# Six-axis heavy payload arm

## Who needs it and why
- Machine shops and packing lines that load machines, stack pallets and carry inspection heads.
- They handle parts too heavy for a person and want one floor-mounted, six-axis industrial arm to serve several stations.

## Performance
- Payload 120 kg, with its centre of mass up to 250 mm beyond the tool face and 200 mm off the last axis.
- Wrist-centre reach 2,929 mm from the base axis.
- Top speeds, base to tool: 90, 60, 60, 120, 96 and 210°/s.
- The base turns at least 300°.
- Repeatability ±0.4 mm.

## Fits and supply
- Tool face to ISO 9409-1-125-6-M10.
- Separate control cabinet; 380 V, 18 kW.
- Lifted by forklift: forks up to 160 × 60 mm, set up to 900 mm apart between centres.
- Mass at most 1,400 kg with transport fittings.

## Conditions and safety
- Dust and splashing coolant, IP54, 5 to 40 °C.
- The loaded arm stays put when power fails.
- A runaway at full speed on either of the two lowest axes is stopped mechanically. Parts that are cheap to renew may be spent.
- The arm still knows its position after a month without power.

## Service
- A worn wrist is exchanged at the customer's plant within two hours, with the rest of the arm in place.

## Volume and cost
- 60 a year.
- Factory cost at most €45,000 without the cabinet; tooling at most €80,000 in all.

## Maker
- A robot builder with its own assembly, machining and welding. Regional suppliers offer forging, moulding, sheet metal, iron and light-alloy founding, gear cutting, extrusion, heat treatment, grinding and electronics.

**Design reasoning**

## What 120 kg asks at three metres

The payload weighs 1,177 N.

- **A6:** 1,177 × 0.20 = 235 N m.
- **A5:** I allow 284 mm from wrist centre to tool face. The load then sits √(534² + 200²) = 570 mm out and asks 671 N m. With the hand's own weight I estimate 720 N m, and the same for A4 when the wrist is bent.
- **A3 and A2:** with link weights I estimate 3,740 N m at A3. Leaning fully forward, A2 sees about 8,600 N m.

A repeatability of 0.4 mm at this reach is half an arc minute at the base. That calls for low-backlash cycloidal reducers.

## Link lengths and main choices

The shoulder stands 450 mm ahead of the base axis and 647 mm up. The lower arm is 1,155 mm. The forearm is 1,350 mm long and lies 350 mm above the elbow axis.

| Choice | Taken | Rejected, and why |
|---|---|---|
| Help for A2 | Gas-loaded hydraulic cylinder | None: 8,600 N m against a motor's 4,743. A counterweight 0.5 m behind A2 needs about 1,400 kg to give the same 6,900 N m |
| Wrist motors | Above the elbow axis, with concentric shafts | At the wrist, 1.24 m further out: 27 kg × 9.81 × 1.24 m adds 328 N m to A3 and leaves 6 % in hand; cables must also run down the forearm |
| Main joints | Hollow reducer, motor beside the axis | Motor on the axis: it blocks the way for the cables, which must then loop outside |
| Links | Sand castings | Die casting: dies for seven large links do not fit €80,000 at 60 a year |

## Torque, axis by axis

A1 to A3 have the same type of reducer and the same type of 28 N m motor. This serves the cost aim. Motor torque at the joint is motor torque × ratio × 0.78; for A2 that is 28 × 217 × 0.78.

| Axis | Needed at rest, N m | Motor, continuous | Reducer, rated life at top speed | Motor rpm at top speed |
|---|---|---|---|---|
| A1 | – | 4,312 | 3,136 | 2,961 |
| A2 | 4,500 | 4,743 | 3,542 | 2,172 |
| A3 | 3,740 | 4,312 | 3,542 | 1,974 |
| A4 | 720 | 753 | 899 | 2,328 |
| A5 | 720 | 760 | 769 | 1,878 |
| A6 | 235 | 310 | 465 | 2,896 |

A2's 4,500 N m is the estimated worst case with the balancer working, reached over backward. In their worst poses A2 and A3 load their reducers beyond the full-speed life rating. They keep that life at 27 and 50°/s. A larger reducer would cure this, but it adds mass and cost at every main joint. This stays open: the buyer must say how often the arm works at full speed in those poses, and a mean load above 3,542 N m there calls for the larger reducer.

Each main motor's pinion has its own bearing behind the teeth, which keeps most of the tooth force off the motor shaft. Thirteen M16 screws at 100 kN hold the arm to A2. At friction 0.15 on a 145 mm radius they pass 28 kN m, against a drive peak of 7.84.

## The balancer

A 63 mm bore and a 36 mm rod leave 2,099 mm². At 100 bar the cylinder pulls 21 kN. Its line passes close to A2 when the arm is upright. There A2 sees only the forearm's 3,740 N m, which the motor holds alone. At 70° forward the rod has drawn out 199 mm and the pressure is about 150 bar. The pull of 31.5 kN on a 220 mm lever gives 6,900 N m.

At 197 bar, the most when warm, the 75 mm barrel sees 19.7 × (75² + 63²) / (75² − 63²) = 114 MPa. The accumulator is rated for 330 bar, and a bursting disc opens at 300.

## Three shafts through one forearm

Spur pairs turn three concentric shafts of 50, 35 and 17 mm. The outer one drives A4's reducer in the forearm's front end. The other two end in splined couplings, and two stubs in the wrist slide into them. The wrist therefore comes off after ten M10 screws, drawn 70 mm forward.

Inside the wrist, mitre gears turn the drive to A5. A6's drive crosses the hand through two 58-tooth gears under an oval cover. A4 and A5 therefore also turn the trains behind them, and the controller must compensate.

## Stopping a runaway

**A2** has a steel block and a 30 mm polyurethane buffer at each end. A rise to 145 kN over 18 mm takes 145 × 0.018 / 2 = 1.3 kJ, the estimated energy of the loaded arm.

**A1** turns 350°, so one dog must serve both ends. It strikes a slider on a rod between two lugs of the base, with a 54 × 3 mm steel tube, 110 mm long, on each side. With the drives' current limited to the reducer's 7,840 N m, the push is at most 7,840 / 0.258 = 30 kN, and a tube starts to fold only at about 110 kN. Folding at 87 kN over 80 mm takes 7.0 kJ, against 3.9 + 30 × 0.080 = 6.3 kJ of arm and pushing drive, even without friction. Tubes 33 mm shorter would fold over 56 mm and take 4.9 kJ against 5.6, and lean on friction for the rest. The longer tubes set the rod's lugs further apart, so the base is 326 mm wide under them, and cored to keep its walls even.

## Pieces and how they are made

| Pieces | Material | Process and what it asks |
|---|---|---|
| Base, turntable | Ductile iron | Resin-sand casting, then milling; draft and cored rooms |
| Lower arm, elbow, forearm, wrist body, hand | Aluminium A356 | Cored sand casting; iron would weigh over 2.5 times as much |
| Pinions, wheels, transfer gears | 16MnCr5 | Hobbed, case-hardened, bores ground; the main pinions need a neck where the hob runs out |
| Long shafts, piston rod, stop rod | Hardened shaft steel | Sawn from ground bar or tube |
| Stubs, couplings, cross shafts, pins, dog, tool flange | 42CrMo4 | Turned |
| A1 and A2 stops | 42CrMo4 | Milled |
| Cable tubes, bearing sleeve, cross sleeves | C45 | Turned |
| Barrel, head block, eyes, motor plates, caps, pin cover, pocket bars | S355 | Turned, milled or sawn; cylinder welded |
| Gland, piston | Cast iron | Turned |
| Adapter, output plate, oval cover | Aluminium 6061-T6 | Turned or milled |
| Fork pockets, crush tubes | S235 | Sawn section and tube |
| Connector plate, bracket, lid | S235 | Laser-cut |
| Gaskets; harness guides | NBR; acetal | Laser-cut |
| Buffers; battery board | TPU; FR4 | Milled; etched |

The forearm tube is 165 mm across with a 12 mm wall. The payload bends it by 1,177 N × 1.51 m, or 9 MPa at its root, so stiffness matters more than strength. It is a long casting with accurate bores at both ends, so both are milled on a gantry machine.

Motors, reducers, mitre gears, bearings, seals, accumulator and valves are bought.

## Cables and sealing

Two sockets on the base take power and signals. Twelve motor cables and an earth wire rise through A1's 112 mm tube. Those for the upper motors go on through A2 and A3 in the same way. A loose loop in the base spreads A1's 175° each way over 1.1 m. No cable enters the forearm.

Lip seals, O-rings, gaskets and liquid sealant close the joints and covers. Two battery cells on a lid of their own keep the absolute encoders counting.

## Order of assembly

1. Fit A1's reducer to the turntable, and its stop and the fork pockets to the base.
2. Join the two and fit the connector plate and A1 motor.
3. Add A2's drive, the stops, the balancer and the lower arm.
4. Add the elbow with A3's drive, then the forearm with its shafts, then the three wrist motors.
5. Plug in the wrist, which is built on its own bench.
6. Fill the balancer, lay the harness, grease and master the axes.

The fork pockets come off before the floor anchors go in. Two anchors stand under the ends of A1's stop rod, with 190 mm left for screw and key.

## Against the brief

| Target | Verdict |
|---|---|
| 120 kg at the stated offset | Not shown: A3 and A6 hold it at rest by calculation, but A2, A4 and A5 have only about 5 % in hand, on estimated weights and an assumed efficiency of 0.78. Links must be weighed and holding currents measured before release; if the margin goes, these axes need a higher ratio, for which their motors have speed left |
| Reach 2,929 mm | Met: 450 + 1,155 × sin 70° + 1,395 = 2,930. A lower arm of 1,150 mm would miss by 4 mm: it would need 70.6° at A2, and the stop meets the arm at 71° |
| Speeds | Met within 3,000 motor rpm; reducer life at A2 and A3 is open, as above |
| Base turn 300° | Met: 350° |
| ±0.4 mm | To be tested |
| Tool face | Met: six M10 on Ø125, Ø80 recess |
| 380 V, 18 kW | To be tested: motor ratings total 17.6 kW before losses. All six at full rating would pass 18 kW, so the controller caps the drives' joint draw at 18 kW, which may slow some moves |
| Forks | Met: 184 × 84 mm inside, 776 mm apart |
| 1,400 kg | Met by estimate: about 1,260 kg with pockets |
| IP54, 5 to 40 °C | To be tested. The forearm's rear bearing can loosen in warm aluminium, so three screwed washers hold it |
| Holding without power | Met by calculation: A2 needs 8,600 / 217 = 40 of its brake's 55 N m, even without the balancer; A3 3,740 / 197 = 19 of 55, A4 and A5 720 / 116 = 6 of 16, A6 235 / 83 = 3 of 10 |
| Runaway stops | A1: to be tested; its tubes take 7.0 kJ against 6.3, a margin of about 10 % without friction. A2: missed while the drive still pushes, which on the buffer's 0.20 m lever adds about 7,840 × 0.018 / 0.20 = 0.7 kJ to the 1.3 kJ that the buffer is sized for; the arm's weight adds up to 4,500 × 0.018 / 0.20 = 0.4 kJ. Steel tubes under a plate must replace the buffers and fold at 145 kN over 20 mm, which the balancer's stroke still allows: 2.9 kJ, against 1.3 + 12.34 × 0.020 / 0.20 = 2.5 kJ. A press must show that force, and stops and rod pin must be worked out for the first fold, about 145 × 110 / 87 = 183 kN. Tubes and buffers are renewed after a crash. A3 relies on the controller |
| Position after a month | To be tested: 0.3 mA × 720 h = 0.22 Ah, where one 3.6 V AA lithium cell holds about 2.4 |
| Wrist exchange in two hours | To be tested |
| Cost and tooling | Not costed, so neither €45,000 nor €80,000 is shown: bought units, made pieces and the patterns for seven castings must be priced at 60 a year before release. One type of main reducer and motor, sand castings, sawn shafting and bought mitre gears serve them |

## A runaway can still beat A2's stops

The model that follows still has the polyurethane buffers at A2. The steel tubes that must replace them hold up its release.

design.py (build123d, millimetres) builds the pieces and their assembly, and ends with product, the parts list, where each made piece names the folder of its shop programs. Its other words: bodies: what moves as one, the first standing still; joins: how the copies of a body hold; joints: a tree, each at 0 in the pose drawn; stops: copies that meet at the end of a range; loops: pins that close a linkage; couples: gears, screws, belts and cables; springs: their two ends; cables: drawn only; order: each copy with the way it comes from, and how far; show: about six seconds of the product at work; stands: false if it is held, hung or bolted down; mounted: what a wall, door or bench holds; yearly: how many are made in a year; spec: the ratings, loads, sizes and flows of such a product; drives: what moves each axis; tools: tool points with their payload. Part 1 of 5:

FILE: design.py
import math
from dataclasses import dataclass, replace
from functools import cache

from build123d import *


# ---------------------------------------------------------------- axes
SHOULDER_AHEAD, SHOULDER_HIGH = 450, 647
ARM_LENGTH, ELBOW_OFFSET, FOREARM_LENGTH, HAND_LENGTH = 1155, 350, 1350, 284
BASE_TURN, ARM_LEAN, ELBOW_FOLD, HAND_TILT = 90, 47.5, 80, 58
A1_SWING, A2_BACK, A2_FORWARD, A3_DOWN, A3_UP, A4_SWING, A5_SWING, A6_SWING = 175, 50, 70, 80, 150, 180, 105, 360

OUT = Plane.XZ.location  # z across the robot, toward the lower arm's side; y up
AHEAD = Plane((0, 0, 0), x_dir=(0, -1, 0), z_dir=(-1, 0, 0)).location  # z forward; y up
FLIP = Rot(180, 0, 0)
HERE = Location()
BASE = Rot(0, 0, BASE_TURN)
SHOULDER = Pos(-SHOULDER_AHEAD, 0, SHOULDER_HIGH) * OUT
ARM = SHOULDER * Rot(0, 0, -ARM_LEAN)
ELBOW = ARM * Pos(0, ARM_LENGTH) * Rot(0, 0, ELBOW_FOLD)
FOREARM_LINE = Pos(0, ELBOW_OFFSET) * Rot(0, -90, 0)  # in the elbow: z forward from above A3
FOREARM = ELBOW * FOREARM_LINE
WRIST = ELBOW * Pos(-FOREARM_LENGTH, ELBOW_OFFSET)
HAND = WRIST * Rot(0, 0, HAND_TILT)
FORWARD, BACKWARD = Rot(0, -90, 0), Rot(0, 90, 0)  # z along a link, in the elbow, wrist or hand

# ---------------------------------------------------------------- shop sizes
DRAFT, CAST_EDGE, LEAD_IN, BREAK, DEBURR = 1, 2, 1, 0.5, 0.3  # the last is filed on sawn ends
PILOT_PLAY, RUN_PLAY, PRESS, LIP = 0.04, 0.06, 0.04, 0.8  # on diameter; the last is the stretch of a seal's lip
K5, G6, BOND_GAP = 0.01, 0.02, 0.04  # on diameter: a journal over its bearing's bore, under it where the ring slides, and where retaining compound holds the ring
PITCH = {3: 0.5, 4: 0.7, 5: 0.8, 6: 1, 8: 1.25, 10: 1.5, 12: 1.75, 16: 2, 20: 2.5}
CLEAR = {3: 3.4, 4: 4.5, 5: 5.5, 6: 6.6, 8: 9, 10: 11, 12: 13.5, 16: 17.5, 20: 22}
CAP_HEAD = {3: (5.5, 2.5), 4: (7, 3), 5: (8.5, 4), 6: (10, 5), 8: (13, 6), 10: (16, 8), 12: (18, 10), 16: (24, 14), 20: (30, 17)}  # ISO 4762: head, key
WASHER = {10: (10.5, 20, 2), 12: (13, 24, 2.5), 16: (17, 30, 3)}  # ISO 7089, 300 HV: bore, outside, thickness
KEY_W, KEY_L, KEY_IN_SHAFT, KEY_IN_HUB = 5, 20, 3, 2.3  # DIN 6885 A 5 x 5 x 20
MODULE, BACKLASH, SET_SCREW, PLUG_SUNK = 2, 0.12, 8, 2.5
DOWEL, LARGE_DOWEL, STOP_DOWEL, DOWEL_FIT = (8, 20), (12, 30), (20, 50), 0.03  # a hole is reamed so far under where its dowel is pressed in
DOWEL_RUN = 1  # a dowel's slot lies along a radius and is so much longer than wide, so that the spigot alone centres the two flanges
DOWEL_SLOT = (DOWEL[0] + DOWEL_FIT, DOWEL[1] / 2 + 1)  # for the small dowel: wide, deep
MARK_D = 8  # of the mastering pins


def polar(radius, angle):
    return radius * math.cos(math.radians(angle)), radius * math.sin(math.radians(angle))


def way(frame):
    return [round(v, 6) for v in (frame * Pos(0, 0, 1)).position - frame.position]


def milled(d):
    """A pilot's seat that is milled on a circle: so far over its size that it never comes out under it."""
    return round(d + (0.1 if d > 250 else 0.06), 2)


def circle_of(diameter, count, first=0, skip=()):
    """The spots of a bolt circle, less those at the angles in skip."""
    angles = [first + 360 * k / count for k in range(count)]
    return [polar(diameter / 2, a) for a in angles if round(a) % 360 not in skip]


@dataclass
class Holes:
    """Like holes in one face, whose z points out of the metal. A tapped hole is drawn at its major diameter."""
    what: str
    face: Location
    spots: list
    d: float
    depth: float
    kind: str = "drill"  # drill, ream or tap
    through: bool = False
    seat: tuple = ()  # counterbore: diameter, depth
    fine: float = 0  # pitch of a fine thread
    mouth: float = 0  # depth of its countersink

    @property
    def pitch(self):
        return self.fine or PITCH[self.d]

    @property
    def sunk(self):
        return self.seat[1] if self.seat else 0

    @property
    def drill(self):
        return round(self.d - self.pitch + 0.01, 1) if self.kind == "tap" else self.d

    @property
    def drilled(self):
        return self.depth + (3 * self.pitch if self.kind == "tap" and not self.through else 0)


def tapped(what, face, spots, size, depth, through=False, fine=0):
    return Holes(what, face, spots, size, depth, "tap", through, fine=fine)


def spare(what, face, spots, size, depth):
    """Tapped holes for the user. They lie open to the hand, and are countersunk."""
    return Holes(what, face, spots, size, depth, "tap", mouth=BREAK)


def clearance(what, face, spots, size, depth, seat=()):
    return Holes(what, face, spots, CLEAR[size], depth, through=True, seat=seat)


def dowel_hole(face, x):
    """The hole of a pin that clocks two flanges to each other"""
    return Holes("dowel", face, [(x, 0)], DOWEL[0], DOWEL[1] / 2 + 1, "ream")


def slot_floor(face, x):
    """The floor of the slot that takes such a pin in the other flange"""
    return face * Pos(x, 0, -DOWEL_SLOT[1])


def mastering_seat(face):
    """One of two reamed seats, one on each side of a joint, which a gauge with two pins bridges at the axis's zero."""
    return Holes("mastering seat", face, CENTRE, MARK_D, 10, "ream")


def radial(axis, angle, radius, z):
    """A place on a cylinder, its z pointing away from the axis."""
    return axis * Rot(0, 0, angle) * Pos(radius, 0, z) * BACKWARD


@dataclass
class Bore:
    """A stepped bore under a face whose z points out of the metal: (diameter, depth) from the mouth down."""
    what: str
    face: Location
    steps: list
    cored: tuple = ()  # the hole that goes on beyond the steps, as cast

    @property
    def levels(self):
        """Each step's diameter, top, floor and lead-in."""
        tops = [0] + [-depth for _, depth in self.steps]
        return [(d, top, -depth, LEAD_IN * (top + depth > 2 * LEAD_IN)) for (d, depth), top in zip(self.steps, tops)]


@dataclass
class Round:
    """A turned piece: its steps outside and inside as (diameter, from z, to z), rising."""
    outside: list
    inside: list = ()
    chamfer: float = BREAK

    @property
    def ends(self):
        return self.outside[0][1], self.outside[-1][2]


CENTRE = [(0, 0)]


# ---------------------------------------------------------------- reducers and motors (bought)
@dataclass(frozen=True)
class Reducer:
    """A two-stage cycloidal reducer. z = 0 is the face of the case that meets its housing; the output lies at +z."""
    name: str
    ratio: float
    rated: float  # N m, for 6,000 hours at 15 rpm; 2.5 times as much to start and stop
    od: float
    spigot: float
    body: float
    bolt_circle: float
    bolt: int
    ring: float  # heights: of the full flange, under the screw heads, of the case, of the output face; depth of the spigot
    boss: float
    nose: float
    face: float
    back: float
    output: float
    bore: float
    race: tuple  # inside: main bearings' bore, outside and width
    discs: tuple  # first disc's z, thickness, lobes, eccentricity, pin
    cranks: tuple  # their circle, journal, sun gear


BIG = Reducer("hollow cycloidal reducer size 320, 35.6 to 1, 3136 N m at 15 rpm", 35.6, 3136, 440, 380, 388, 414, 12, 42, 55, 81, 90, 32, 330, 138, (316, 360, 18), (-2, 26, 59, 2.2, 10), (224, 30, 140))
MID = Reducer("hollow cycloidal reducer size 100, 36.75 to 1, 980 N m at 15 rpm", 36.75, 980, 250, 214, 218, 234, 8, 20, 20, 36, 42, 33, 190, 60, (176, 200, 9), (-14, 15, 51, 1.3, 6), (120, 18, 70))
SMALL = Reducer("cycloidal reducer size 60, 57 to 1, 600 N m at 15 rpm", 57, 600, 183, 152, 152, 168, 8, 28, 28, 41, 49, 20, 140, 24, (126, 142, 8), (-2, 13, 39, 0.9, 4), (80, 12, 30))
TILT = Reducer("cycloidal reducer size 80, 57 to 1, 784 N m at 15 rpm", 57, 784, 192, 160, 160, 176, 8, 28, 28, 45, 53, 20, 148, 24, (134, 150, 8), (-2, 15, 39, 1, 4), (84, 13, 30))  # A5's, in the wrist's drum
CASE_BOLTS, PLANET_GAP, PLANET_WIDE = 16, 3, 11
CARRIER_CIRCLE, CARRIER_BOLTS, CARRIER_PILOT = 290, 18, 5
CARRIER_SPOTS = circle_of(CARRIER_CIRCLE, CARRIER_BOLTS, 10)
TUBE_CIRCLE = 154
TUBE_SPOTS = circle_of(TUBE_CIRCLE, 4, 45)
ADAPTER_SPOTS = circle_of(160, 12, 15)
LOBES = (90, 210, 330)  # the three groups of holes in the wrist reducers' outputs
LOBE_SPOTS = [polar(r, a + side * spread) for a in LOBES for r, spread in ((37.5, 22), (51.5, 16)) for side in (-1, 0, 1)]
# The screws pass 2,400 N m of A5's torque by friction. Three dowels between the groups back them with 5,700 N m in shear, 2.9 times the drive's peak
TORQUE_PIN_SPOTS, TORQUE_PIN_IN = circle_of(112, 3, 30), 12
OUTPUT_HOLES = {
    BIG: [tapped("link", Pos(0, 0, BIG.face), CARRIER_SPOTS, 16, 26), tapped("cable tube", Pos(0, 0, BIG.face), TUBE_SPOTS, 6, 12)],
    MID: [tapped("adapter", Pos(0, 0, MID.face), ADAPTER_SPOTS, 10, 20)],
    SMALL: [tapped("flange", Pos(0, 0, SMALL.face), LOBE_SPOTS, 8, 14)],
    TILT: [tapped("plate", Pos(0, 0, TILT.face), LOBE_SPOTS, 8, 15), Holes("torque pin", Pos(0, 0, TILT.face), TORQUE_PIN_SPOTS, LARGE_DOWEL[0], TORQUE_PIN_IN, "ream")],
}
# A main reducer is filled at the output end of its case, between two screws. The case is turned so that this nipple lies low, and the grease leaves high at the motor's end
CASE_NIPPLE, CASE_TURN = radial(HERE, 180 / CASE_BOLTS, BIG.body / 2, 53), {"A1": 270, "A2": 0, "A3": 270}
CASE_HOLES = {BIG: [tapped("grease inlet", CASE_NIPPLE, CENTRE, 10, 8, fine=1), Holes("grease way", CASE_NIPPLE, CENTRE, 6, 27, through=True)], MID: [], SMALL: [], TILT: []}
CENTRE_TEETH, MAIN_TEETH, CENTRE_WHEEL = 122, {"A1": 22, "A2": 20, "A3": 22}, (-68, -50)
MOTOR_OFFSET = {axis: MODULE * (CENTRE_TEETH + teeth) / 2 for axis, teeth in MAIN_TEETH.items()}
INPUT_END, INPUT_SHOULDER, INPUT_KEY = -82, -54, -69  # a wrist reducer's input shaft
HUB_END, HUB_D, HUB_KEY, HUB_FLOOR, HUB_WAY = -78, 65, -64, -40, 46  # the A4 reducer's input hub


def case_spots(reducer):
    return circle_of(reducer.bolt_circle, CASE_BOLTS)


@dataclass(frozen=True)
class Motor:
    """An AC servo motor. z = 0 is its flange's face, the shaft points to +z, the sockets to +y."""
    name: str
    frame: float
    flange: float
    body: float
    length: float
    cap: float
    cap_corner: float
    spigot: tuple
    bolt_circle: float
    bolt: int
    shaft: tuple  # diameter, shoulder, end
    key: tuple  # width, top's radius, from, to
    socket: float  # of the power socket, behind the flange
    shell: float  # of the power socket
    torque: tuple  # rated, peak


LARGE = Motor("AC servo motor 180 frame, 400 V 4.4 kW 28 N m, to 3000 rpm, 24 V brake of 55 N m, absolute encoder, shaft seal",
              180, 18, 283, 337, 110, 54, (114.3, 3), 200, 12, (35, 5, 79), (10, 20.5, 12, 62), 205, 38, (28, 71))
LIGHT = Motor("AC servo motor 130 frame, 400 V 1.7 kW 8.3 N m, to 3000 rpm, 24 V brake of 16 N m, absolute encoder, shaft seal",
              130, 12, 168, 224, 104, 26, (110, 5), 145, 8, (22, 8, 55), (6, 13.5, 14, 48), 112, 32, (8.3, 23))
SHORT = replace(LIGHT, name="AC servo motor 130 frame, 400 V 1 kW 4.8 N m, to 3000 rpm, 24 V brake of 10 N m, absolute encoder, shaft seal", body=134, length=178, socket=84, torque=(4.8, 14))
DRAW_HOLE = tapped("draw screw", Pos(0, 0, LARGE.shaft[2]), CENTRE, 12, 25)
SOCKET_HIGH, SOCKET_THREAD, SIGNAL_SOCKET = 30, 12, 24  # MS 3102 shells

# ---------------------------------------------------------------- the housing of a main joint, from its face inward
HOUSING_D, CHAMBER_DEEP, HOUSING_DEEP, HUB_OD = 476, 90, 104, 400
CHAMBER_SIDE = [(186, -39), (208, -46, 5), (208, -66, 12), (180, -CHAMBER_DEEP, 6)]
TUBE_OD, TUBE_ID, TUBE_WAY, TUBE_FLANGE, TUBE_SEAL = 120, 112, 124, (168, 8), (140, 10)
CENTRE_BEARING, CENTRE_BOSS = (140, 175, 18), (200, 74)  # 61828, whose outer ring slides into an H7 seat; its boss: diameter, depth of its top
TUBE_GROOVE = (134, BIG.face - 7, BIG.face - 3.4)  # a 2.5 cord, squeezed by a fifth
TUBE_ROOM = (174, 20)  # milled in base and arm for the tube's flange and its screws: diameter, depth
PINION_BEARING, PINION_PAD, PINION_BACK, PINION_CONE = (55, 80, 13), (96, 84), 101, 107  # 61911; its pad: diameter, depth of its top; depths of the bearing's back and of its lead-in
LINK_HOLE, SHOULDER_DEEP, DRAIN_R = 172, 112, 165
GUIDE_SPOTS, GUIDE_BORE, GUIDE_ENDS, GUIDE_T, GUIDE_HOLE, GUIDE_EDGE = [(0, -80), (0, 80)], 58, (40, 11), 10, 7.5, 3  # at A2 and A3
BOOT_IN, BOOT_HIGH = 7, 30  # the boot that shuts the top of A1's cable tube
SADDLE_BORE, TRUNK_SADDLE, SADDLE_WIDE, SADDLE_T, SADDLE_EAR = 35, 60, 18, 2, 12  # bores for eight cables and for all twelve; from the bore to a screw
BOSS_D, BOSS_BORE, BOSS_CORE = 160, 110, 102
PLATE_D, PLATE_T, PLATE_SPIGOT, PLATE_SPOTS = 244, 20, 10, circle_of(136, 6)
PLATE_GROOVE = (BOSS_BORE - 4, PLATE_T + 3, PLATE_T + 6.6)  # a 2.5 cord, squeezed by a fifth
MOTOR_RING, MOTOR_RING_FLOOR = (90, 3), LARGE.spigot[1] + 2.4  # an O-ring under the motor's spigot, squeezed by a fifth: bore, cord
MOTOR_BACK = {"A1": 265, "A2": 325, "A3": 215}  # from the housing's face to the motor's
JOINT_FACE, TURNTABLE_FOOT, A2_MOTOR_ANGLE = 157, 288, 225
PAD_R = 275  # of the pads for the stops
A1_SEAT = Pos(0, 0, TURNTABLE_FOOT) * FLIP
A2_SEAT = SHOULDER * Pos(0, 0, JOINT_FACE) * Rot(0, 0, A2_MOTOR_ANGLE)
A3_SEAT = Pos(0, 0, JOINT_FACE)  # in the elbow
LINK_FACE = BIG.face - CARRIER_PILOT


def saddle_spots(bore=SADDLE_BORE):
    return [(side * (bore / 2 + SADDLE_EAR), 0) for side in (-1, 1)]


def motor_seat(axis):
    return Pos(MOTOR_OFFSET[axis], 0, -MOTOR_BACK[axis])


def boss_face(axis):
    return motor_seat(axis) * Pos(0, 0, PLATE_T) * FLIP


def back_face(seat, deep=SHOULDER_DEEP):
    return seat * Pos(0, 0, -deep) * FLIP


def joint_holes(axis, seat):
    return [tapped(f"{axis} reducer", seat, case_spots(BIG), BIG.bolt, 28), tapped(f"{axis} motor plate", seat * boss_face(axis), PLATE_SPOTS, 10, 19),
            *[tapped(f"{axis} harness guide", back_face(seat), GUIDE_SPOTS, 6, 11)] * (axis != "A1")]


def joint_bores(axis, seat):
    """Seats of the reducer; of the centre gear's bearing and the cable tube's seal; of the motor plate; of the pinion's bearing."""
    floor = CHAMBER_DEEP - CENTRE_BOSS[1]
    centre = [(CENTRE_BEARING[1], floor), (CENTRE_BEARING[1] - 14, floor + 1), (TUBE_SEAL[0], floor + 1 + TUBE_SEAL[1]), (TUBE_WAY, SHOULDER_DEEP - CENTRE_BOSS[1] + 1)]
    return [Bore(f"{axis} reducer", seat, [(milled(BIG.spigot), BIG.back + 10)]), Bore(f"{axis} centre gear", seat * Pos(0, 0, -CENTRE_BOSS[1]), centre),
            Bore(f"{axis} motor plate", seat * boss_face(axis), [(milled(BOSS_BORE), PLATE_SPIGOT + 2)], (BOSS_CORE, MOTOR_BACK[axis] - PLATE_T - PINION_CONE)),
            Bore(f"{axis} pinion bearing", seat * Pos(MOTOR_OFFSET[axis], 0, -PINION_PAD[1]), [(PINION_BEARING[1], PINION_BACK - 1 - PINION_PAD[1])])]


def back_port(what, seat, radius, angle, deep=SHOULDER_DEEP):
    """An M10 x 1 port through the back of a main joint's housing."""
    return [tapped(what, back_face(seat, deep) * Pos(*polar(radius, -angle)), CENTRE, 10, deep - CHAMBER_DEEP + 1, True, fine=1)]


def grease_port(what, axis, angle, radius, z, reach, mouth=0):
    """An M10 x 1 port, radial to an axis, and the drilling that leads in from it."""
    face = radial(axis, angle, radius, z)
    return [Holes(what, face, CENTRE, 10, 11, "tap", fine=1, mouth=mouth), Holes(what + " way", face, CENTRE, 6, reach, through=True)]


CABLE_TUBE = Round([(TUBE_OD, 1 - HOUSING_DEEP, BIG.face - 10), (BIG.bore - PILOT_PLAY, BIG.face - 10, BIG.face), (TUBE_FLANGE[0], BIG.face, BIG.face + TUBE_FLANGE[1])],
                   [(TUBE_ID, 1 - HOUSING_DEEP, BIG.face + TUBE_FLANGE[1])], LEAD_IN)
CABLE_TUBE_HOLES = [clearance("flange", Pos(0, 0, CABLE_TUBE.ends[1]), TUBE_SPOTS, 6, TUBE_FLANGE[1]), tapped("jacking", Pos(0, 0, CABLE_TUBE.ends[1]), circle_of(TUBE_CIRCLE, 2), 6, TUBE_FLANGE[1], True)]
MOTOR_PLATE = Round([(PLATE_D, 0, PLATE_T), (BOSS_BORE - PILOT_PLAY, PLATE_T, PLATE_T + PLATE_SPIGOT)],
                    [(LARGE.spigot[0], 0, LARGE.spigot[1] + 0.2), (MOTOR_RING[0] + 2 * MOTOR_RING[1], LARGE.spigot[1] + 0.2, MOTOR_RING_FLOOR), (PINION_BEARING[1] + 4, MOTOR_RING_FLOOR, PLATE_T + PLATE_SPIGOT)], LEAD_IN)
MOTOR_PLATE_HOLES = [clearance("boss", FLIP, PLATE_SPOTS, 10, PLATE_T, (17.5, 11)), tapped("motor", FLIP, circle_of(LARGE.bolt_circle, 4, 45), LARGE.bolt, PLATE_T, True)]
PINION_HUB, DRAW_SEAT, KEYWAY_RELIEF = 60, (20, 15), (43, 64, 72)  # the last is a groove in the bore, into which the keyway's slotting tool runs out


def main_pinion(axis):
    """The blank of a main axis's pinion, from the motor's face. A bearing behind the teeth takes their force off the motor's shaft, and a neck lets the hob run out."""
    (d, shoulder, end), (journal, _, wide), back = LARGE.shaft, PINION_BEARING, MOTOR_BACK[axis] - PINION_BACK
    root, tip = MOTOR_BACK[axis] + CENTRE_WHEEL[0], MOTOR_BACK[axis] + CENTRE_WHEEL[1] + 1
    neck = back + wide - 1.5
    return Round([(PINION_HUB, shoulder + 1, back), (journal + K5, back, neck), (MODULE * (MAIN_TEETH[axis] - 3), neck, root), (MODULE * (MAIN_TEETH[axis] + 2), root, tip)],
                 [(d, shoulder + 1, end), (CLEAR[12], end, tip - DRAW_SEAT[1]), (DRAW_SEAT[0], tip - DRAW_SEAT[1], tip)])


# ---------------------------------------------------------------- base; its connector box lies at +x
BASE_HIGH = TURNTABLE_FOOT - LINK_FACE
CONE_FOOT, CONE_TOP, RIM, BASE_WALL, DECK_UNDER = 272, 226, (277, 12), 16, 170  # radii
FOOT_REACH, FOOT_WIDE, FOOT_T, FOOT_HOLE = 342, 136, 30, (185, 250)
BOX_FACE, BOX_WIDE, WINDOW, WINDOW_Z = 296, 326, (216, 110), 108
SILL_RELIEF, SIDE_RELIEF, SILL_LIP = 12, 33, 24  # the box's floor and sides are cored out so deep, behind a lip that takes the plate's screws
PANEL = Plane((BOX_FACE, 0, WINDOW_Z), x_dir=(0, 1, 0), z_dir=(1, 0, 0)).location
PANEL_SIZE, PANEL_T, GASKET_T, GASKET_SET = (250, 150), 6, 2, 1.6  # the gaskets of plate and lid as cut and as squeezed
PANEL_SPOTS = [(x, y) for x in (-116, 0, 116) for y in (-65, 65)]
HOOD_SPOTS, HOOD, HOOD_CUT = [(-51, 26), (-51, -26)], (140, 44, 28), (112, 35)  # size 24 B bulkhead housings
HOOD_SCREW_SPOTS = [(x, y) for x in (-65, 65) for y in (-16, 16)]
BOARD, BOARD_AT, BOARD_SPOTS, STANDOFF = (62, 76, 1.6), (65, 0), [(x, y) for x in (-27, 27) for y in (-34, 34)], 10
CELL_SPOTS, CELL_PEG, CELL_PEG_D, BOARD_PLUG = [(0, 18), (0, -18)], (23.24, -6), 2.64, (-24, 0)  # two AA cell holders and their pegs
LID, LID_HATCH, LID_SPOTS = (84, 108, 3), (68, 82), [(x, y) for x in (-34, 34) for y in (-47.5, 47.5)]  # the cells come out on their own lid
PANEL_HOLES = [tapped("sockets", Pos(0, 0, PANEL_T), [(x + u, y + v) for x, y in HOOD_SPOTS for u, v in HOOD_SCREW_SPOTS], 4, PANEL_T, True),
               tapped("battery lid", Pos(*BOARD_AT, PANEL_T), LID_SPOTS, 4, PANEL_T, True)]
BRACKET, BRACKET_AT = (100, 185), Pos(0, -52, 0) * Rot(-90, 0, 0)  # on the plate's back, y inward: it takes the harness's pull and twist off the contacts
BRACKET_SADDLE, EARTH_SPOT = Pos(0, 171, PANEL_T), Pos(38, 60, PANEL_T)
BRACKET_HOLES = [tapped("saddle", BRACKET_SADDLE, saddle_spots(TRUNK_SADDLE), 6, PANEL_T, True), tapped("earth", EARTH_SPOT, CENTRE, 6, PANEL_T, True)]
BASE_EARTHS = [Rot(0, 0, angle) * Pos(104, 0, DECK_UNDER) * FLIP for angle in (-20, 20)]  # on the deck's milled underside: for the socket's earth wire, and for the strap to the plate
# A1's dog meets the stop's blade half a degree past each end of the range. The stop slides on a rod between two lugs of the base, with a steel tube on each side as its buffer.
# The drive's peak, 30 kN, leaves a tube whole. In a crash it starts to fold at its holes under 110 kN and goes on at 87 kN for 80 mm: 7.0 kJ without the slide's friction, against 3.9 kJ of
# the stretched, loaded arm and its rotor at full speed and 2.4 kJ of a drive that still pushes. The tube is then renewed. At the first fold the dog bears 630 MPa, the rod 480 and each lug 200.
A1_STOP_AT, A1_STOP_LINE = 258, Pos(262, 0, BASE_HIGH + 35) * OUT  # the dog's radius; the rod's axis
A1_STOP_BODY, A1_STOP_BLADE, A1_STOP_ROOT = (64, -34.5, 28, 44), (18, 47), 3  # wide, foot, top, long; thick, tip; the foot lies over the base and keeps the blade upright
STOP_ROD_D, STOP_LUG, STOP_LUG_AT, STOP_LUG_TOP, STOP_WASHER = 36, (80, 26, 6), (252, 146), 266, (17.5, 56, 5)
STOP_LUG_FACES = (STOP_LUG_AT[1] - STOP_LUG[1] / 2, STOP_LUG_AT[1] + STOP_LUG[1] / 2)
CRUSH_TUBE, CRUSH_SPIGOT = (54, 3, STOP_LUG_FACES[0] - A1_STOP_BODY[3] / 2 - 0.5), (47.5, 6)  # outside, wall, length; the stop's spigot in it
CRUSH_TUBE_HOLES = [Holes("trigger", radial(HERE, angle, CRUSH_TUBE[0] / 2, CRUSH_TUBE[2] / 2), CENTRE, 12, CRUSH_TUBE[1] + 2, through=True) for angle in (0, 90, 180, 270)]
A1_STOP_HALF = A1_STOP_BODY[3] / 2 + CRUSH_SPIGOT[1]
A1_STOP_BORE = Bore("rod", Pos(0, 0, A1_STOP_HALF), [(STOP_ROD_D + RUN_PLAY, 2 * A1_STOP_HALF)])
STOP_ROD = Round([(STOP_ROD_D, -STOP_LUG_FACES[1], STOP_LUG_FACES[1])])  # it ties the two lugs together
STOP_ROD_HOLES = [tapped("end screw", end * Pos(0, 0, STOP_LUG_FACES[1]), CENTRE, 16, 38) for end in (HERE, FLIP)]
STOP_LUG_HOLES = [Holes("stop rod", A1_STOP_LINE * Pos(0, 0, z), CENTRE, STOP_ROD_D + 0.5, STOP_LUG[1], through=True) for z in (STOP_LUG_FACES[1], -STOP_LUG_FACES[0])]
DOG_D, DOG_IN, DOG_OUT, DOG_THICK, DOG_FLANK, DOG_BOSS = 50, 46, 19, 22.5, 4.5, (84, 68)  # its flanks lean so many degrees, to meet the blade flat
DOG = Round([(DOG_D + PRESS, -DOG_IN, DOG_OUT)], [], LEAD_IN)
DOG_BORE = Bore("stop dog", A1_SEAT * Pos(-A1_STOP_AT, 0), [(DOG_D, DOG_IN + 2)], (DOG_D - 6, DOG_IN + 6))
POCKET, POCKET_LONG, POCKET_AT = (200, 100, 8, 16), 620, 388  # width, height, wall, corner
POCKET_SEAM = (8, 0.2)  # the scarfed weld along the middle of each narrow side, as the section is sold: width, height
BAR, BAR_START, BAR_LONG, BAR_AT = (70, 25), 198, 296, 218  # the pockets come off before the anchors go in
POCKET_SPOTS = [(a * BAR_AT, b * BAR_AT) for a in (-1, 1) for b in (-1, 1)]
ANCHOR_SPOTS = [(a * x, b * y) for x, y in (FOOT_HOLE, FOOT_HOLE[::-1]) for a in (-1, 1) for b in (-1, 1)]
BAR_HOLES = [clearance("foot", Pos(0, 0, BAR[1]), [(BAR_AT - BAR_START, 0)], 16, BAR[1])]
BASE_BORE = Bore("A1 carrier", Pos(0, 0, BASE_HIGH), [(milled(BIG.output), CARRIER_PILOT), TUBE_ROOM], (LINK_HOLE, BASE_HIGH - DECK_UNDER + 8))
BASE_HOLES = [
    clearance("A1 carrier", Pos(0, 0, BASE_HIGH - CARRIER_PILOT), CARRIER_SPOTS, 16, BASE_HIGH - CARRIER_PILOT - DECK_UNDER),
    clearance("anchors", Pos(0, 0, FOOT_T), ANCHOR_SPOTS, 20, FOOT_T),
    tapped("fork pockets", Pos(0, 0, FOOT_T), POCKET_SPOTS, 16, FOOT_T, True),
    *[tapped("earth", at, CENTRE, 6, 12) for at in BASE_EARTHS],
    tapped("connector plate", PANEL, PANEL_SPOTS, 6, 14),
    mastering_seat(radial(HERE, 0, BOX_FACE, BASE_HIGH - 10)),
]

# ---------------------------------------------------------------- turntable
RING_R, LEDGE_Z, WING_UNDER, WING_END = 235, 388, 345, (228, 290)
TUB_HALF, TUB_REAR, WELL_HALF, WELL_ENDS = 172, 348, 130, (-145, 308)
TUB_PLAN = [(430, -TUB_HALF), (430, TUB_HALF), (-85, TUB_HALF, 30), (-205, 45, 60), (-205, -45, 60), (-85, -TUB_HALF, 30)]
TUB_SIDE = [(-240, WING_UNDER), (TUB_REAR, WING_UNDER, 8), (TUB_REAR, 435, 60), (425, 577), (334, 602), (275, 500, 45), (140, 500, 90), (-86, 672), (-240, 785)]
WEB_SIDE = [(-160, TURNTABLE_FOOT + 4), (-160, 727), (-325, 846, 20), (-372, 720, 60), (-372, 560, 60), (-440, 375, 20), (-262, TURNTABLE_FOOT + 4)]
WEB_ROOM = [(-120, 403), (-120, 672), (-305, 805, 12), (-335, 715), (-400, 715), (-400, 580), (-345, 580), (-392, 392, 20), (-320, 358, 14), (-236, 361, 14), (-234, 403, 14)]
REAR_ROOM = [(242, 410), (242, 372, 8), (320, 372, 8), (320, 434), (378, 532, 10), (322, 552), (290, 552)]  # under the pivot
WEB_HALF, WEB_WALL, WEB_BLEND = 62, 17, 18
WEB_TOE, WEB_HEEL = (Vector(x, 0, z) for x, z, *_ in WEB_SIDE[-2:])
WEB_UNDER = Plane(WEB_HEEL, x_dir=WEB_TOE - WEB_HEEL, z_dir=(WEB_HEEL - WEB_TOE).cross(Vector(0, -1, 0))).location  # the web's sloping underside, x up the slope
DRAINS = [(WEB_UNDER * Pos(80, 0), 46), (Pos(305, 0, WING_UNDER) * FLIP, 30)]  # square to their faces, up into the lowest points of the web's room and of the rear room, which takes the well's water: place, length
WELL_SADDLE, WELL_PAD = Pos(-108, 0, 470) * Rot(0, 0, 90), (104, 20)  # a rib no thicker than the well's floor
REAR_LUG, REAR_LUG_UNDER = (290, 50), 298  # for A1's mastering seat: reach, width
PIVOT, PIVOT_BOSS, PIVOT_FACE, PIVOT_SEAT = (384, 602), 112, 236, (50, 60)
PIVOT_AT = Pos(PIVOT[0], 0, PIVOT[1]) * OUT
A2_PAD, A2_PAD_DEEP, A2_PAD_T = (190, 304), 70, 46
STOP_HEAD = [(278, 22, 12), (301, 62, 4), (276, 97), (224, 27)]  # radial, toward the arm; the last side faces the arm
STOP_EAR = [(222, -64), (280, -64, 6), (280, 20, 12), (305, 62, 6), (277, 100, 4), (232, 40)]  # the housing's pad, carried out under each stop's foot
STOP_HIGH, STOP_SEAT, STOP_NOTCH, STOP_PIN_AT = 118, 50, {16: 26, 20: 31}, (269, 48)  # the screws stand in open notches; the large dowel lies on the line of the blow
BUFFER, BUFFER_PROUD, BUFFER_FLOOR, BUFFER_SPOTS = (74, 38, 30), 12, 4, [(-25, 0), (25, 0)]  # it lies on a step in the stop's head; its screws' heads stay under its stroke
BUFFER_HOLES = [clearance("stop", Pos(0, 0, BUFFER[2]), BUFFER_SPOTS, 6, BUFFER[2], (11, BUFFER[2] - BUFFER_FLOOR))]
MARK_PIN_R, MARK_ANGLE = 234, 265  # the mastering pins of A2 and A3 pass fork and seat at this radius; A2's seat is in the rear stop
A2_FACE = SHOULDER * Pos(0, 0, JOINT_FACE)


@dataclass
class Stop:
    """One of A2's stops, at an angle round the axis. Its places are radial and toward the arm, which lies on the side of its hand."""
    angle: float
    hand: int
    tail: list
    screws: dict  # size: spots
    clock: tuple  # the small dowel

    @property
    def seat(self):
        return A2_FACE * Rot(0, 0, self.angle)

    def handed(self, points):
        return [(u, self.hand * v, *radius) for u, v, *radius in points]

    @property
    def buffer(self):
        """The middle of the buffer's back, z toward the arm."""
        inner, outer = (Vector(at) for at in self.handed(STOP_HEAD[:-3:-1]))
        along = (outer - inner).normalized()
        face = Plane((inner + outer) / 2 + Vector(0, 0, STOP_HIGH - BUFFER[1] / 2), x_dir=along, z_dir=Vector(-along.Y, along.X) * self.hand)
        return face.location * Pos(0, 0, BUFFER_PROUD - BUFFER[2])

    def screw_holes(self, face, side=1):
        return [clearance("housing", face, [(u, side * v) for u, v in self.handed(spots)], size, STOP_SEAT) for size, spots in self.screws.items()]

    def dowel_holes(self, face, over, side=1):
        return [Holes("dowel", face, [(u, side * self.hand * v)], d + over, long / 2 + 1, "ream") for (u, v), (d, long) in ((STOP_PIN_AT, STOP_DOWEL), (self.clock, DOWEL))]

    @property
    def clock_slot(self):
        """The floor of the small dowel's slot, which points at the large dowel, so that this alone places the stop"""
        pin, clock = (Vector(at) for at in self.handed([STOP_PIN_AT, self.clock]))
        return slot_floor(Plane(clock, x_dir=pin - clock, z_dir=(0, 0, -1)).location, 0)

    @property
    def holes(self):
        return [*self.screw_holes(Pos(0, 0, STOP_SEAT)), self.dowel_holes(FLIP, DOWEL_FIT, -1)[0], tapped("buffer", self.buffer, BUFFER_SPOTS, 6, 12),
                *[Holes("mastering pin", Pos(0, 0, STOP_HIGH), [polar(MARK_PIN_R, MARK_ANGLE - self.angle)], MARK_D, 16, "ream")] * (self.hand > 0)]

    @property
    def housing_holes(self):
        return [*[tapped("A2 stop", self.seat, self.handed(spots), size, 32) for size, spots in self.screws.items()], *self.dowel_holes(self.seat, -DOWEL_FIT)]


# The stretched, loaded arm and its rotor bring 1.3 kJ at full speed. A buffer of polyurethane, 65 Shore D, takes that in 18 of its 30 mm (5 degrees) and 145 kN, and is then renewed.
# The large dowel takes the shear and bears 220 kN; the screws take the tipping with two thirds of their proof load. The balancer's piston has room for 8 degrees past the range.
STOPS = {"Forward stop": Stop(215, -1, [(224, -61, 4), (278, -61, 4)], {20: [(239, 4), (239, -42)], 16: [(261, -19)]}, (264, -46)),
         "Rear stop": Stop(287, 1, [(225, -28, 11), (198, -107, 4), (242, -131, 4), (278, -42, 11)], {20: [(239, 4), (229, -62)], 16: [(260, -25)]}, (243, -90))}
PIVOT_BORE = Bore("pivot pin", PIVOT_AT * Pos(0, 0, PIVOT_FACE), [PIVOT_SEAT])
TURNTABLE_PORTS = [back_port("A1 grease outlet", A1_SEAT, 112, -95), grease_port("A1 grease drain", HERE, -80, RING_R, 328, 66),  # A1's outlet rises through the chamber's roof into the well
                   grease_port("A2 grease outlet", A2_SEAT, -165, HOUSING_D / 2, -60, 70), back_port("A2 grease drain", A2_SEAT, DRAIN_R, 50)]
TURNTABLE_HOLES = [
    *joint_holes("A1", A1_SEAT), *joint_holes("A2", A2_SEAT),
    *[h for stop in STOPS.values() for h in stop.housing_holes],
    mastering_seat(radial(HERE, 0, REAR_LUG[0], REAR_LUG_UNDER + 16)),
    tapped("harness saddle", WELL_SADDLE, saddle_spots(TRUNK_SADDLE), 6, 12),
    *[Holes("drain", face, CENTRE, 12, long, through=True) for face, long in DRAINS],
    tapped("user's equipment", Pos(0, 0, LEDGE_Z - 1), [(190, -205), (190, 205)], 10, 18), tapped("user's earth", radial(HERE, -93, RING_R + 0.5, 366), CENTRE, 8, 12),
    *[h for port in TURNTABLE_PORTS for h in port],
]

# ---------------------------------------------------------------- lower arm; y from A2 to A3, z outward from the robot's middle plane
ARM_INNER = JOINT_FACE + LINK_FACE
ARM_OUTER, ARM_CROWN, CROWN_RAMP, ARM_FLOOR = 432, 438, (165, 225), 286
ARM_RING, ARM_BORE, ARM_HALF, ARM_WALL, ARM_EDGE = 196, 161, 154, 19, 4
RIB_W, RIB_R, UPPER_RIBS, LOWER_RIBS = 36, 92, (90, 210, 330), (150, 270, 30)
ARC_WALL = (LINK_HOLE / 2, 116)  # round the quarter of the lower ring that is left open
SLOT, SLOT_X, SLOT_PITCH, SLOT_MIDDLE = (160, 76), -52, 228, 553
HARNESS_WINDOW = (100, 300, 400)  # through each ring into the hollow: wide, from z, to z
PIN_AT, LUG_R, LUG_UNDER, EYE_ROOM = (220, 15), 64, 296, 52
LUG_SLOPE = 55  # of the web that ties the lug to the arm
MARK_LUGS = [((0, 0), 279, 278), ((0, ARM_LENGTH), 126, 262)]  # ring, angle, from z
MARK_LUG, MARK_REACH = (42, 22), 244
MARK_FORKS = [Pos(*ring, z) * Rot(0, 0, angle) for ring, angle, z in MARK_LUGS]  # x outward along the slot for the mastering pin
LUG_ROOM, LUG_ROOM_ENDS = [(112, 2, 6), (176, -10, 6), (176, 42, 6), (196, 58, 6), (154, 92, 8), (104, 52, 6)], (272, 402)
PIN_HEAD, PIN_D, COVER_SPOTS = (60, 8), 50, circle_of(98, 6)
SEAT_D, SEAT_Z, QUARTER_FLOOR = WASHER[16][1] + 1, ARM_FLOOR - 2, ARM_FLOOR + 5
SLOT_SPOTS = [(SLOT_X, SLOT_MIDDLE + k * SLOT_PITCH) for k in (-1, 0, 1)]
ARM_SADDLES = [Pos(*at, ARM_INNER + ARM_WALL) for at in SLOT_SPOTS]
ARM_EARTH = Pos(-24, 292, ARM_INNER + ARM_WALL) * Rot(0, 0, -90)  # under the first slot
ARM_BOLTS = [circle_of(CARRIER_CIRCLE, CARRIER_BOLTS, 10, (*LOWER_RIBS, 350, 10)),
             [(x, y + ARM_LENGTH) for x, y in circle_of(CARRIER_CIRCLE, CARRIER_BOLTS, 10, UPPER_RIBS)]]
ARM_BORES = [Bore("carrier", Pos(0, y, ARM_INNER) * FLIP, [(milled(BIG.output), CARRIER_PILOT), TUBE_ROOM], (LINK_HOLE - 2, ARM_FLOOR - ARM_INNER + 2)) for y in (0, ARM_LENGTH)]
PIN_BORE = Bore("rod pin", Pos(*PIN_AT, ARM_OUTER), [PIN_HEAD, (PIN_D, ARM_OUTER - LUG_UNDER + 1)])
ARM_HOLES = [
    clearance("carriers", Pos(0, 0, QUARTER_FLOOR), ARM_BOLTS[0] + ARM_BOLTS[1], 16, QUARTER_FLOOR - ARM_INNER - CARRIER_PILOT, (SEAT_D, QUARTER_FLOOR - SEAT_Z)),
    *[tapped("harness saddle", seat, saddle_spots(), 6, 12) for seat in ARM_SADDLES], tapped("earth", ARM_EARTH, CENTRE, 6, 12),
    tapped("pin cover", Pos(*PIN_AT, ARM_OUTER), COVER_SPOTS, 8, 18),
]

# ---------------------------------------------------------------- balancer; z from the rear pivot toward the rod's pin, y up, x outward
BALANCER_OUT = 267
PIN_PLACE = (ARM * Pos(*PIN_AT, BALANCER_OUT)).position
BALANCER_LONG = math.hypot(PIVOT[0] - PIN_PLACE.X, PIVOT[1] - PIN_PLACE.Z)
BALANCER = Pos(PIVOT[0], -BALANCER_OUT, PIVOT[1]) * Rot(0, -math.degrees(math.asin((PIVOT[1] - PIN_PLACE.Z) / BALANCER_LONG)), 0) * AHEAD
BARREL_OD, BARREL_ID, ROD_D, BUSH = 75, 63, 36, (55, 40)
REAR_EYE, ROD_EYE = (108, 52, 62, 48), (92, 48, 95, 48)  # ring, thickness, neck's length and width
BARREL_ENDS, BLOCK_ENDS, GLAND_FLANGE, PORT_RELIEF = (84, 356), (330, 412), 88, 66  # the barrel is honed after the block is welded on; the piston's seal stays in it, and beyond it the block is relieved
BARREL = Round([(BARREL_OD, *BARREL_ENDS)], [(BARREL_ID, *BARREL_ENDS)], LEAD_IN)
BARREL_CAP = Round([(BARREL_OD, REAR_EYE[2], BARREL_ENDS[0]), (BARREL_ID - 0.1, BARREL_ENDS[0], BARREL_ENDS[0] + 6)], [], LEAD_IN)
TOWER_ENDS, TOWER_TOP, GALLERY_Z, GALLERY_END, GAS_Y = (345, 402), 150, 366, -68, 117
BLOCK_SIDE = [(BLOCK_ENDS[0], -86, 12), (BLOCK_ENDS[1], -86, 12), (BLOCK_ENDS[1], 52, 4), (TOWER_ENDS[1], 66, 12), (TOWER_ENDS[1] - 8, TOWER_TOP, 8), (TOWER_ENDS[0], TOWER_TOP, 8), (TOWER_ENDS[0], 52, 11), (BLOCK_ENDS[0], 52, 3)]
BLOCK_ROUND, TOWER_T, BLOCK_BLEND = 92, 62, 11  # seen along the rod: round about the barrel, and narrower above and below
GLAND_SPOTS, GLAND_START, GLAND_GROOVE, ROD_SEAL = circle_of(75, 6, 30), 376, (58.2, 382, 386), (46, 392, 400)
GLAND = Round([(BARREL_ID - PILOT_PLAY, GLAND_START, BLOCK_ENDS[1]), (GLAND_FLANGE, BLOCK_ENDS[1], 421), (54, 421, 433)], [(ROD_D + RUN_PLAY, GLAND_START, 433)], LEAD_IN)
GLAND_HOLES = [clearance("block", Pos(0, 0, GLAND.outside[1][2]), GLAND_SPOTS, 6, 9)]
ROD_LONG, PISTON_ENDS, PISTON_GROOVE, PISTON_SEAT = 385, (-36, 10), (55, -22, -16), -16
ROD_RING = (ROD_D + 4, 3.2, 6.8)  # in the piston's socket: a 2.5 cord, squeezed by a fifth, keeps the oil from the screw, which stands on a hardened washer
PISTON = Round([(BARREL_ID - RUN_PLAY, *PISTON_ENDS)], [(WASHER[16][1] + 2, PISTON_ENDS[0], PISTON_SEAT), (CLEAR[16], PISTON_SEAT, 0), (ROD_D + PILOT_PLAY, 0, PISTON_ENDS[1])], LEAD_IN)
ROD_START = BALANCER_LONG - ROD_EYE[2] - ROD_LONG
PISTON_ROD = Round([(ROD_D, 0, ROD_LONG)])  # the gland's seal goes over its end on a fitting cone
STUD, ROD_FLATS = (20, 70), (32, ROD_LONG - 40, ROD_LONG - 18)  # the eye's stud; the flats that hold the rod against it: across, from, to
ROD_HOLES = [tapped("piston", FLIP, CENTRE, 16, 34), tapped("eye", Pos(0, 0, ROD_LONG), CENTRE, STUD[0], STUD[1] / 2 + 4)]
ROD_EYE_GREASE = 60  # degrees from the neck: the nipple stays clear of the arm through A2's range
ROD_EYE_PORT = grease_port("grease inlet", HERE, ROD_EYE_GREASE, ROD_EYE[0] / 2, 0, (ROD_EYE[0] - BUSH[0]) / 2 + 1)
ROD_EYE_HOLES = [tapped("rod", Pos(ROD_EYE[2], 0, 0) * BACKWARD, CENTRE, STUD[0], STUD[1] / 2 + 4), *ROD_EYE_PORT]
REAR_EYE_PORT = grease_port("grease inlet", HERE, -90, REAR_EYE[0] / 2, 0, (REAR_EYE[0] - BUSH[0]) / 2 + 1)
CAP_HOLES = [Holes("air way", Pos(0, 0, BARREL_CAP.ends[1]), [(0, 25)], 6, 17), tapped("breather", Pos(0, BARREL_OD / 2, 73) * Rot(-90, 0, 0), CENTRE, 10, 11, fine=1)]
BLOCK_PORTS = {  # each fitting's face, thread and the length of the drilling to the gallery
    "Bleed valve": (Pos(0, TOWER_TOP, GALLERY_Z) * Rot(-90, 0, 0), 14, TOWER_TOP - BARREL_ID / 2 + 4),
    "Accumulator": (Pos(0, GAS_Y, TOWER_ENDS[0]) * FLIP, 18, 0),  # its tap drill reaches the gallery
    "Pressure gauge": (Pos(TOWER_T / 2, 62, GALLERY_Z) * BACKWARD, 14, TOWER_T / 2),
    "Filling valve": (Pos(TOWER_T / 2, GALLERY_END + 4, GALLERY_Z) * BACKWARD, 14, TOWER_T / 2 + 8),
    "Drain cock": (Pos(0, GALLERY_END + 4, BLOCK_ENDS[0]) * FLIP, 14, GALLERY_Z - BLOCK_ENDS[0] + 8),
}
PORT_PITCH = 1.5  # each fitting goes in by its diameter
BLOCK_DRAIN = grease_port("gallery", HERE, -90, -BLOCK_SIDE[0][1], GALLERY_Z, 60)
BLOCK_HOLES = [tapped("gland", Pos(0, 0, BLOCK_ENDS[1]), GLAND_SPOTS, 6, 18),
               *[Holes("oil way", face, CENTRE, 10, way) for face, _, way in BLOCK_PORTS.values() if way],
               *[tapped(what, face, CENTRE, size, size + 2.5, fine=PORT_PITCH) for what, (face, size, _) in BLOCK_PORTS.items()], *BLOCK_DRAIN]
BLOCK_BORES = [Bore("gland", Pos(0, 0, BLOCK_ENDS[1]), [(BARREL_ID, BLOCK_ENDS[1] - BLOCK_ENDS[0])]),
               Bore("barrel", Pos(0, 0, BLOCK_ENDS[0]) * FLIP, [(milled(BARREL_OD), BARREL_ENDS[1] - BLOCK_ENDS[0]), (PORT_RELIEF, GLAND_START - BLOCK_ENDS[0])])]
# The rod's pin has one diameter through eye and lug, and no shoulder where it is bent: a full stroke swings its stress by 140 MPa, and the rear buffer's blow gives 400.
ROD_PIN = Round([(PIN_D - PILOT_PLAY, BALANCER_OUT - 25, ARM_OUTER - PIN_HEAD[1]), (PIN_HEAD[0] - 1, ARM_OUTER - PIN_HEAD[1], ARM_OUTER)], [], LEAD_IN)
ROD_PIN_HOLES = [tapped("puller", Pos(0, 0, ARM_OUTER), CENTRE, 12, 20)]

PIN_COVER = Round([(122, 0, 10)], [], LEAD_IN)
PIN_COVER_HOLES = [clearance("lug", Pos(0, 0, 10), COVER_SPOTS, 8, 10), tapped("jacking", Pos(0, 0, 10), circle_of(98, 2, 150), 8, 10, True)]
EYE_SIDES = (BALANCER_OUT - REAR_EYE[1] / 2 - 0.2, BALANCER_OUT + REAR_EYE[1] / 2 + 0.2)
PIVOT_PIN = Round([(PIVOT_SEAT[0] + 1.5 * PRESS, PIVOT_FACE - PIVOT_SEAT[1] + 4, PIVOT_FACE), (62, PIVOT_FACE, EYE_SIDES[0]), (PIN_D - RUN_PLAY, *EYE_SIDES)], [], LEAD_IN)
PIVOT_SPOTS = [(0, -10), (0, 10)]
PIVOT_PIN_HOLES = [tapped("cap", Pos(0, 0, EYE_SIDES[1]), PIVOT_SPOTS, 10, 18)]
PIVOT_CAP = Round([(REAR_EYE[0], 0, 10)], [], LEAD_IN)
PIVOT_CAP_HOLES = [clearance("pin", Pos(0, 0, 10), PIVOT_SPOTS, 10, 10), tapped("jacking", Pos(0, 0, 10), circle_of(86, 2, 90), 8, 10, True)]
GAS_D, GAS_LONG, GAS_NECK, GAS_SEAM, BELLOWS_D, BELLOWS_FOLDS = 152, 150, 28, 104, 96, 15

# ---------------------------------------------------------------- elbow housing; x rearward, y up, z toward the lower arm
BOX_HALF, BOX_TOP, BOX_FRONT, BOX_BROW, MOTOR_WALL, ELBOW_WALL = 140, 500, -354, -318, -222, 18
COLUMN_SIDE = [(MOTOR_WALL + 20, -157), (MOTOR_WALL + 20, BOX_TOP), (BOX_BROW, BOX_TOP, 12), (BOX_BROW, 400, 40), (BOX_FRONT, 300, 60), (BOX_FRONT, -76, 20)]
CHEEK_SIDE = [(-120, -200), (-60, 0), (-30, 234), (MOTOR_WALL, 240, 36), (MOTOR_WALL, 300), (-260, 300), (-260, -121)]
CHEEK_T, CHEEK_ROOM = 24, [(-280, -126), (-10, -126), (-10, 218), (-280, 218)]
KNEE_PLAN = [(-226, BOX_HALF - 4), (-226, -120), (-75, -120), (-75, -30, 20), (-215, BOX_HALF - 4)]  # seen from above
KNEE_RIBS, DISC_DEEP, MOTOR_WALL_T, GUIDE_PAD = (-132, 55, 183), 85, 25, 190  # the last stands under the harness guide, whose screws stay out of the grease room
MOTOR_PAD, SHAFT_RELIEF = (124, 12, 2), (38, 7)  # each wrist motor stands on a milled pad: side, corner, height; the wall's relief behind the inner shaft
BAYS = [[(-210, -123), (-210, 46), (-330, 46, 8), (-330, -70, 8), (-230, -123)], [(-210, 64), (-210, 174), (-330, 174, 8), (-330, 64, 8)]]  # in the column, between the ribs
PANEL_RECESS = (224, 240, 72, 6)  # wide, high, middle, deep
A3_PAD, A3_PAD_DEEP = (90, 146), 36
NOSE_D, NOSE_FACE, NOSE_BORE, GEAR_ROOM, GEAR_ROOM_CORNER = 276, 358, 180, (248, 208, 480, 326), 16  # the room: wide, floor, roof, front
NOSE_CIRCLE, NOSE_WAY = 244, 164  # the A4 wheel passes the latter
NOSE_SPOTS = circle_of(NOSE_CIRCLE, 10, 90)
WRIST_TEETH = {"A4": (24, 76), "A5": (34, 70), "A6": (31, 45)}  # pinion, wheel
WRIST_PLANES = {"A4": (305, 323), "A5": (285, 303), "A6": (257, 273)}  # of the wheels' teeth, ahead of A3
WRIST_ANGLES = {"A4": 46, "A5": 134, "A6": 270}
WRIST_MOTORS = {a: polar(MODULE * sum(WRIST_TEETH[a]) / 2, WRIST_ANGLES[a]) for a in WRIST_TEETH}
KNEE_EDGE = Vector(*KNEE_PLAN[4][:2]) - Vector(*KNEE_PLAN[3][:2])
ELBOW_SADDLE = Rot(-90, 0, 0) * Plane(Vector(*KNEE_PLAN[3][:2], KNEE_RIBS[1]) + KNEE_EDGE / 2, x_dir=KNEE_EDGE, z_dir=(KNEE_EDGE.Y, -KNEE_EDGE.X)).location
WRIST_MOTOR_FACE = FOREARM_LINE * Pos(0, 0, -MOTOR_WALL)
NOSE_SEAT = Bore("forearm", FOREARM_LINE * Pos(0, 0, NOSE_FACE), [(milled(NOSE_BORE), 10), (NOSE_WAY, NOSE_FACE - GEAR_ROOM[3] + 2)])
WRIST_MOTOR_SEATS = [Bore(f"{a} motor", WRIST_MOTOR_FACE * Pos(*at) * FLIP, [(milled(LIGHT.spigot[0]), MOTOR_WALL_T + 2)]) for a, at in WRIST_MOTORS.items()]
NOSE_DOWEL = dowel_hole(NOSE_SEAT.face, NOSE_CIRCLE / 2)
# The pinions of A4 and A5 mesh beyond their motors' shafts. A ball bearing in each one's nose runs on a pin in the gear room's front wall, reamed in line with the motor's seat
STEADY_END, STEADY_COLLAR, STEADY_D, STEADY_IN, STEADY_OUT = WRIST_PLANES["A4"][1], 38, 12, 17, 13
STEADY_PIN = Round([(STEADY_D + K5, -STEADY_IN, 0), (STEADY_D - G6, 0, STEADY_OUT)], [], LEAD_IN)  # its foot is pressed in, and the bearing slides on to its journal as the motor goes in
STEADY_HOLES = {a: Holes(f"{a} pinion's pin", FOREARM_LINE * Pos(*WRIST_MOTORS[a], GEAR_ROOM[3]) * FLIP, CENTRE, STEADY_D - DOWEL_FIT, STEADY_IN, "ream") for a in ("A4", "A5")}
ELBOW_PORTS = [grease_port("A3 grease outlet", A3_SEAT, 60, HOUSING_D / 2, -60, 70), back_port("A3 grease drain", A3_SEAT, DRAIN_R, -70, HOUSING_DEEP),
               grease_port("gearbox level", FOREARM_LINE, 180, BOX_HALF, 280, 22, BREAK), grease_port("gearbox filler", FOREARM_LINE * Pos(-68, 0), 90, BOX_TOP - ELBOW_OFFSET - 1, 256, 24, BREAK)]
ELBOW_HOLES = [
    *joint_holes("A3", A3_SEAT),
    spare("stop pad", A3_SEAT, [polar(r, a) for r, a in ((262, 116), (262, 121), (234, 116), (262, 133), (234, 129), (234, 135))], 8, 14),  # for optional stops; A3's range is the controller's
    Holes("mastering pin", A3_SEAT, [polar(MARK_PIN_R, 122.5)], MARK_D, 16, "ream", mouth=BREAK),
    tapped("forearm", FOREARM_LINE * Pos(0, 0, NOSE_FACE), NOSE_SPOTS, 12, 22.5), NOSE_DOWEL,
    *[tapped(f"{a} motor", WRIST_MOTOR_FACE * Pos(*at) * FLIP, circle_of(LIGHT.bolt_circle, 4, 45), LIGHT.bolt, 15) for a, at in WRIST_MOTORS.items()],
    spare("user's equipment", Pos(-272, BOX_TOP) * Rot(-90, 0, 0), [(x, y) for x in (-18, 18) for y in (-20, 20)], 6, 12),
    tapped("harness saddle", ELBOW_SADDLE, saddle_spots(), 6, 12),
    *[h for port in ELBOW_PORTS for h in port],
]

# ---------------------------------------------------------------- forearm and its shafts; z ahead of A3
FLANGE_BACK, FOREARM_D, FOREARM_WALL, BELL_D, BELL_END, A4_FACE, SPIGOT_END = 376, 165, 12, 268, 1078, 1061, 350
BELL_FLARE = [(FOREARM_D / 2, 975, 50), (116, 1008, 25), (119, 1028, 8), (BELL_D / 2, 1034, 6)]
BOSSES, BOSS_SIZE, BOSS_TOP, BOSS_BLEND = (456, 715, 940), (76, 50), 95, 5
BEARINGS = {"6001": (12, 28, 8), "61903": (17, 30, 7), "6003": (17, 35, 10), "6007": (35, 62, 14), "6010": (50, 80, 16), "61812": (60, 78, 10), "61828": CENTRE_BEARING, "61911": PINION_BEARING}
NEEDLE, NEEDLE_DEEP = (17, 25, 16), 60
INPUT_SEAL, WEB_ENDS = (85, 10), (984, 998)  # a web and a lip seal keep the A4 reducer's grease out of the tube
SEATS = {number: (outside - 0.02, wide) for number, (_, outside, wide) in BEARINGS.items()}  # N7
A4_SEAT = Pos(0, 0, A4_FACE)
MARK_TURN = 180 / CASE_BOLTS  # the mastering seats of A4 and A6 lie between two of the case's screws
SCREW_SEAT, SEAT_RELIEF = 13, 6  # on a flange: from the bolt circle in to the relief behind the screw heads, and its width
FOREARM_BORES = [Bore("outer shaft bearing", Pos(0, 0, SPIGOT_END) * FLIP, [SEATS["6010"]], (70, BEARINGS["6010"][2] + 4)),
                 Bore("A4 reducer", Pos(0, 0, BELL_END), [(MID.od + 2, BELL_END - A4_FACE), (milled(MID.spigot), BELL_END - A4_FACE + MID.back + 2)], (184, BELL_END - A4_FACE + MID.back + 4)),
                 Bore("A4 input seal", Pos(0, 0, WEB_ENDS[1]), [INPUT_SEAL], (HUB_D + 7, WEB_ENDS[1] - WEB_ENDS[0] + 2))]
FOREARM_PORTS = [grease_port(f"A4 grease {what}", HERE, angle, 118.7, 1020, 36) for what, angle in (("inlet", 180), ("outlet", 90), ("drain", 270))]
FOREARM_SLOT_FLOOR = slot_floor(Pos(0, 0, NOSE_FACE) * FLIP, NOSE_CIRCLE / 2)  # for the elbow's dowel
# The 6010 locates all three long shafts, and its aluminium seat lets go of it when warm. Three screws with large washers hold its outer ring to the shoulder
RETAINER_HOLES = tapped("bearing retainer", FOREARM_BORES[0].face, circle_of(96, 3, 90), 6, 12)
FOREARM_HOLES = [
    clearance("elbow", Pos(0, 0, NOSE_FACE) * FLIP, NOSE_SPOTS, 12, FLANGE_BACK - NOSE_FACE),
    tapped("A4 reducer", A4_SEAT, case_spots(MID), MID.bolt, 17), RETAINER_HOLES,
    *[spare("hose clip", Pos(0, BOSS_TOP, z) * Rot(-90, 0, 0), [(-22, 0), (22, 0)], 8, 12) for z in BOSSES],
    *[h for port in FOREARM_PORTS for h in port],
    mastering_seat(radial(HERE, 90 + MARK_TURN, BELL_D / 2, 1050)),
]
SMALL_MITRE, LARGE_MITRE = (2.5, 20, 10), (3, 30, 16)  # module, teeth, face
MITRE_BACK, A5_PINION_BACK, A5_WHEEL_BACK = 46, 86, 60  # from the apex to the face that bears each gear
SHIMS, SHIM_T = {17: 24, 35: 45}, 1  # DIN 988, bore and outside: behind each mitre gear, chosen to set its backlash
# The middle and inner shafts stay in the forearm, and end in splined couplings that are pressed on. The wrist has two stubs that slide into them, so it unplugs at its flange.
# The presses hold 290 and 140 N m, against peaks of 47 and 20.
SHAFTS = {  # outside, bore, from, to, keys
    "A4": (50, 38, 321, A4_FACE + HUB_FLOOR, (336, A4_FACE + HUB_KEY)),
    "A5": (35, 24, 275, 1048, (292,)),
    "A6": (17, 0, 244, 1074, (257,)),
}
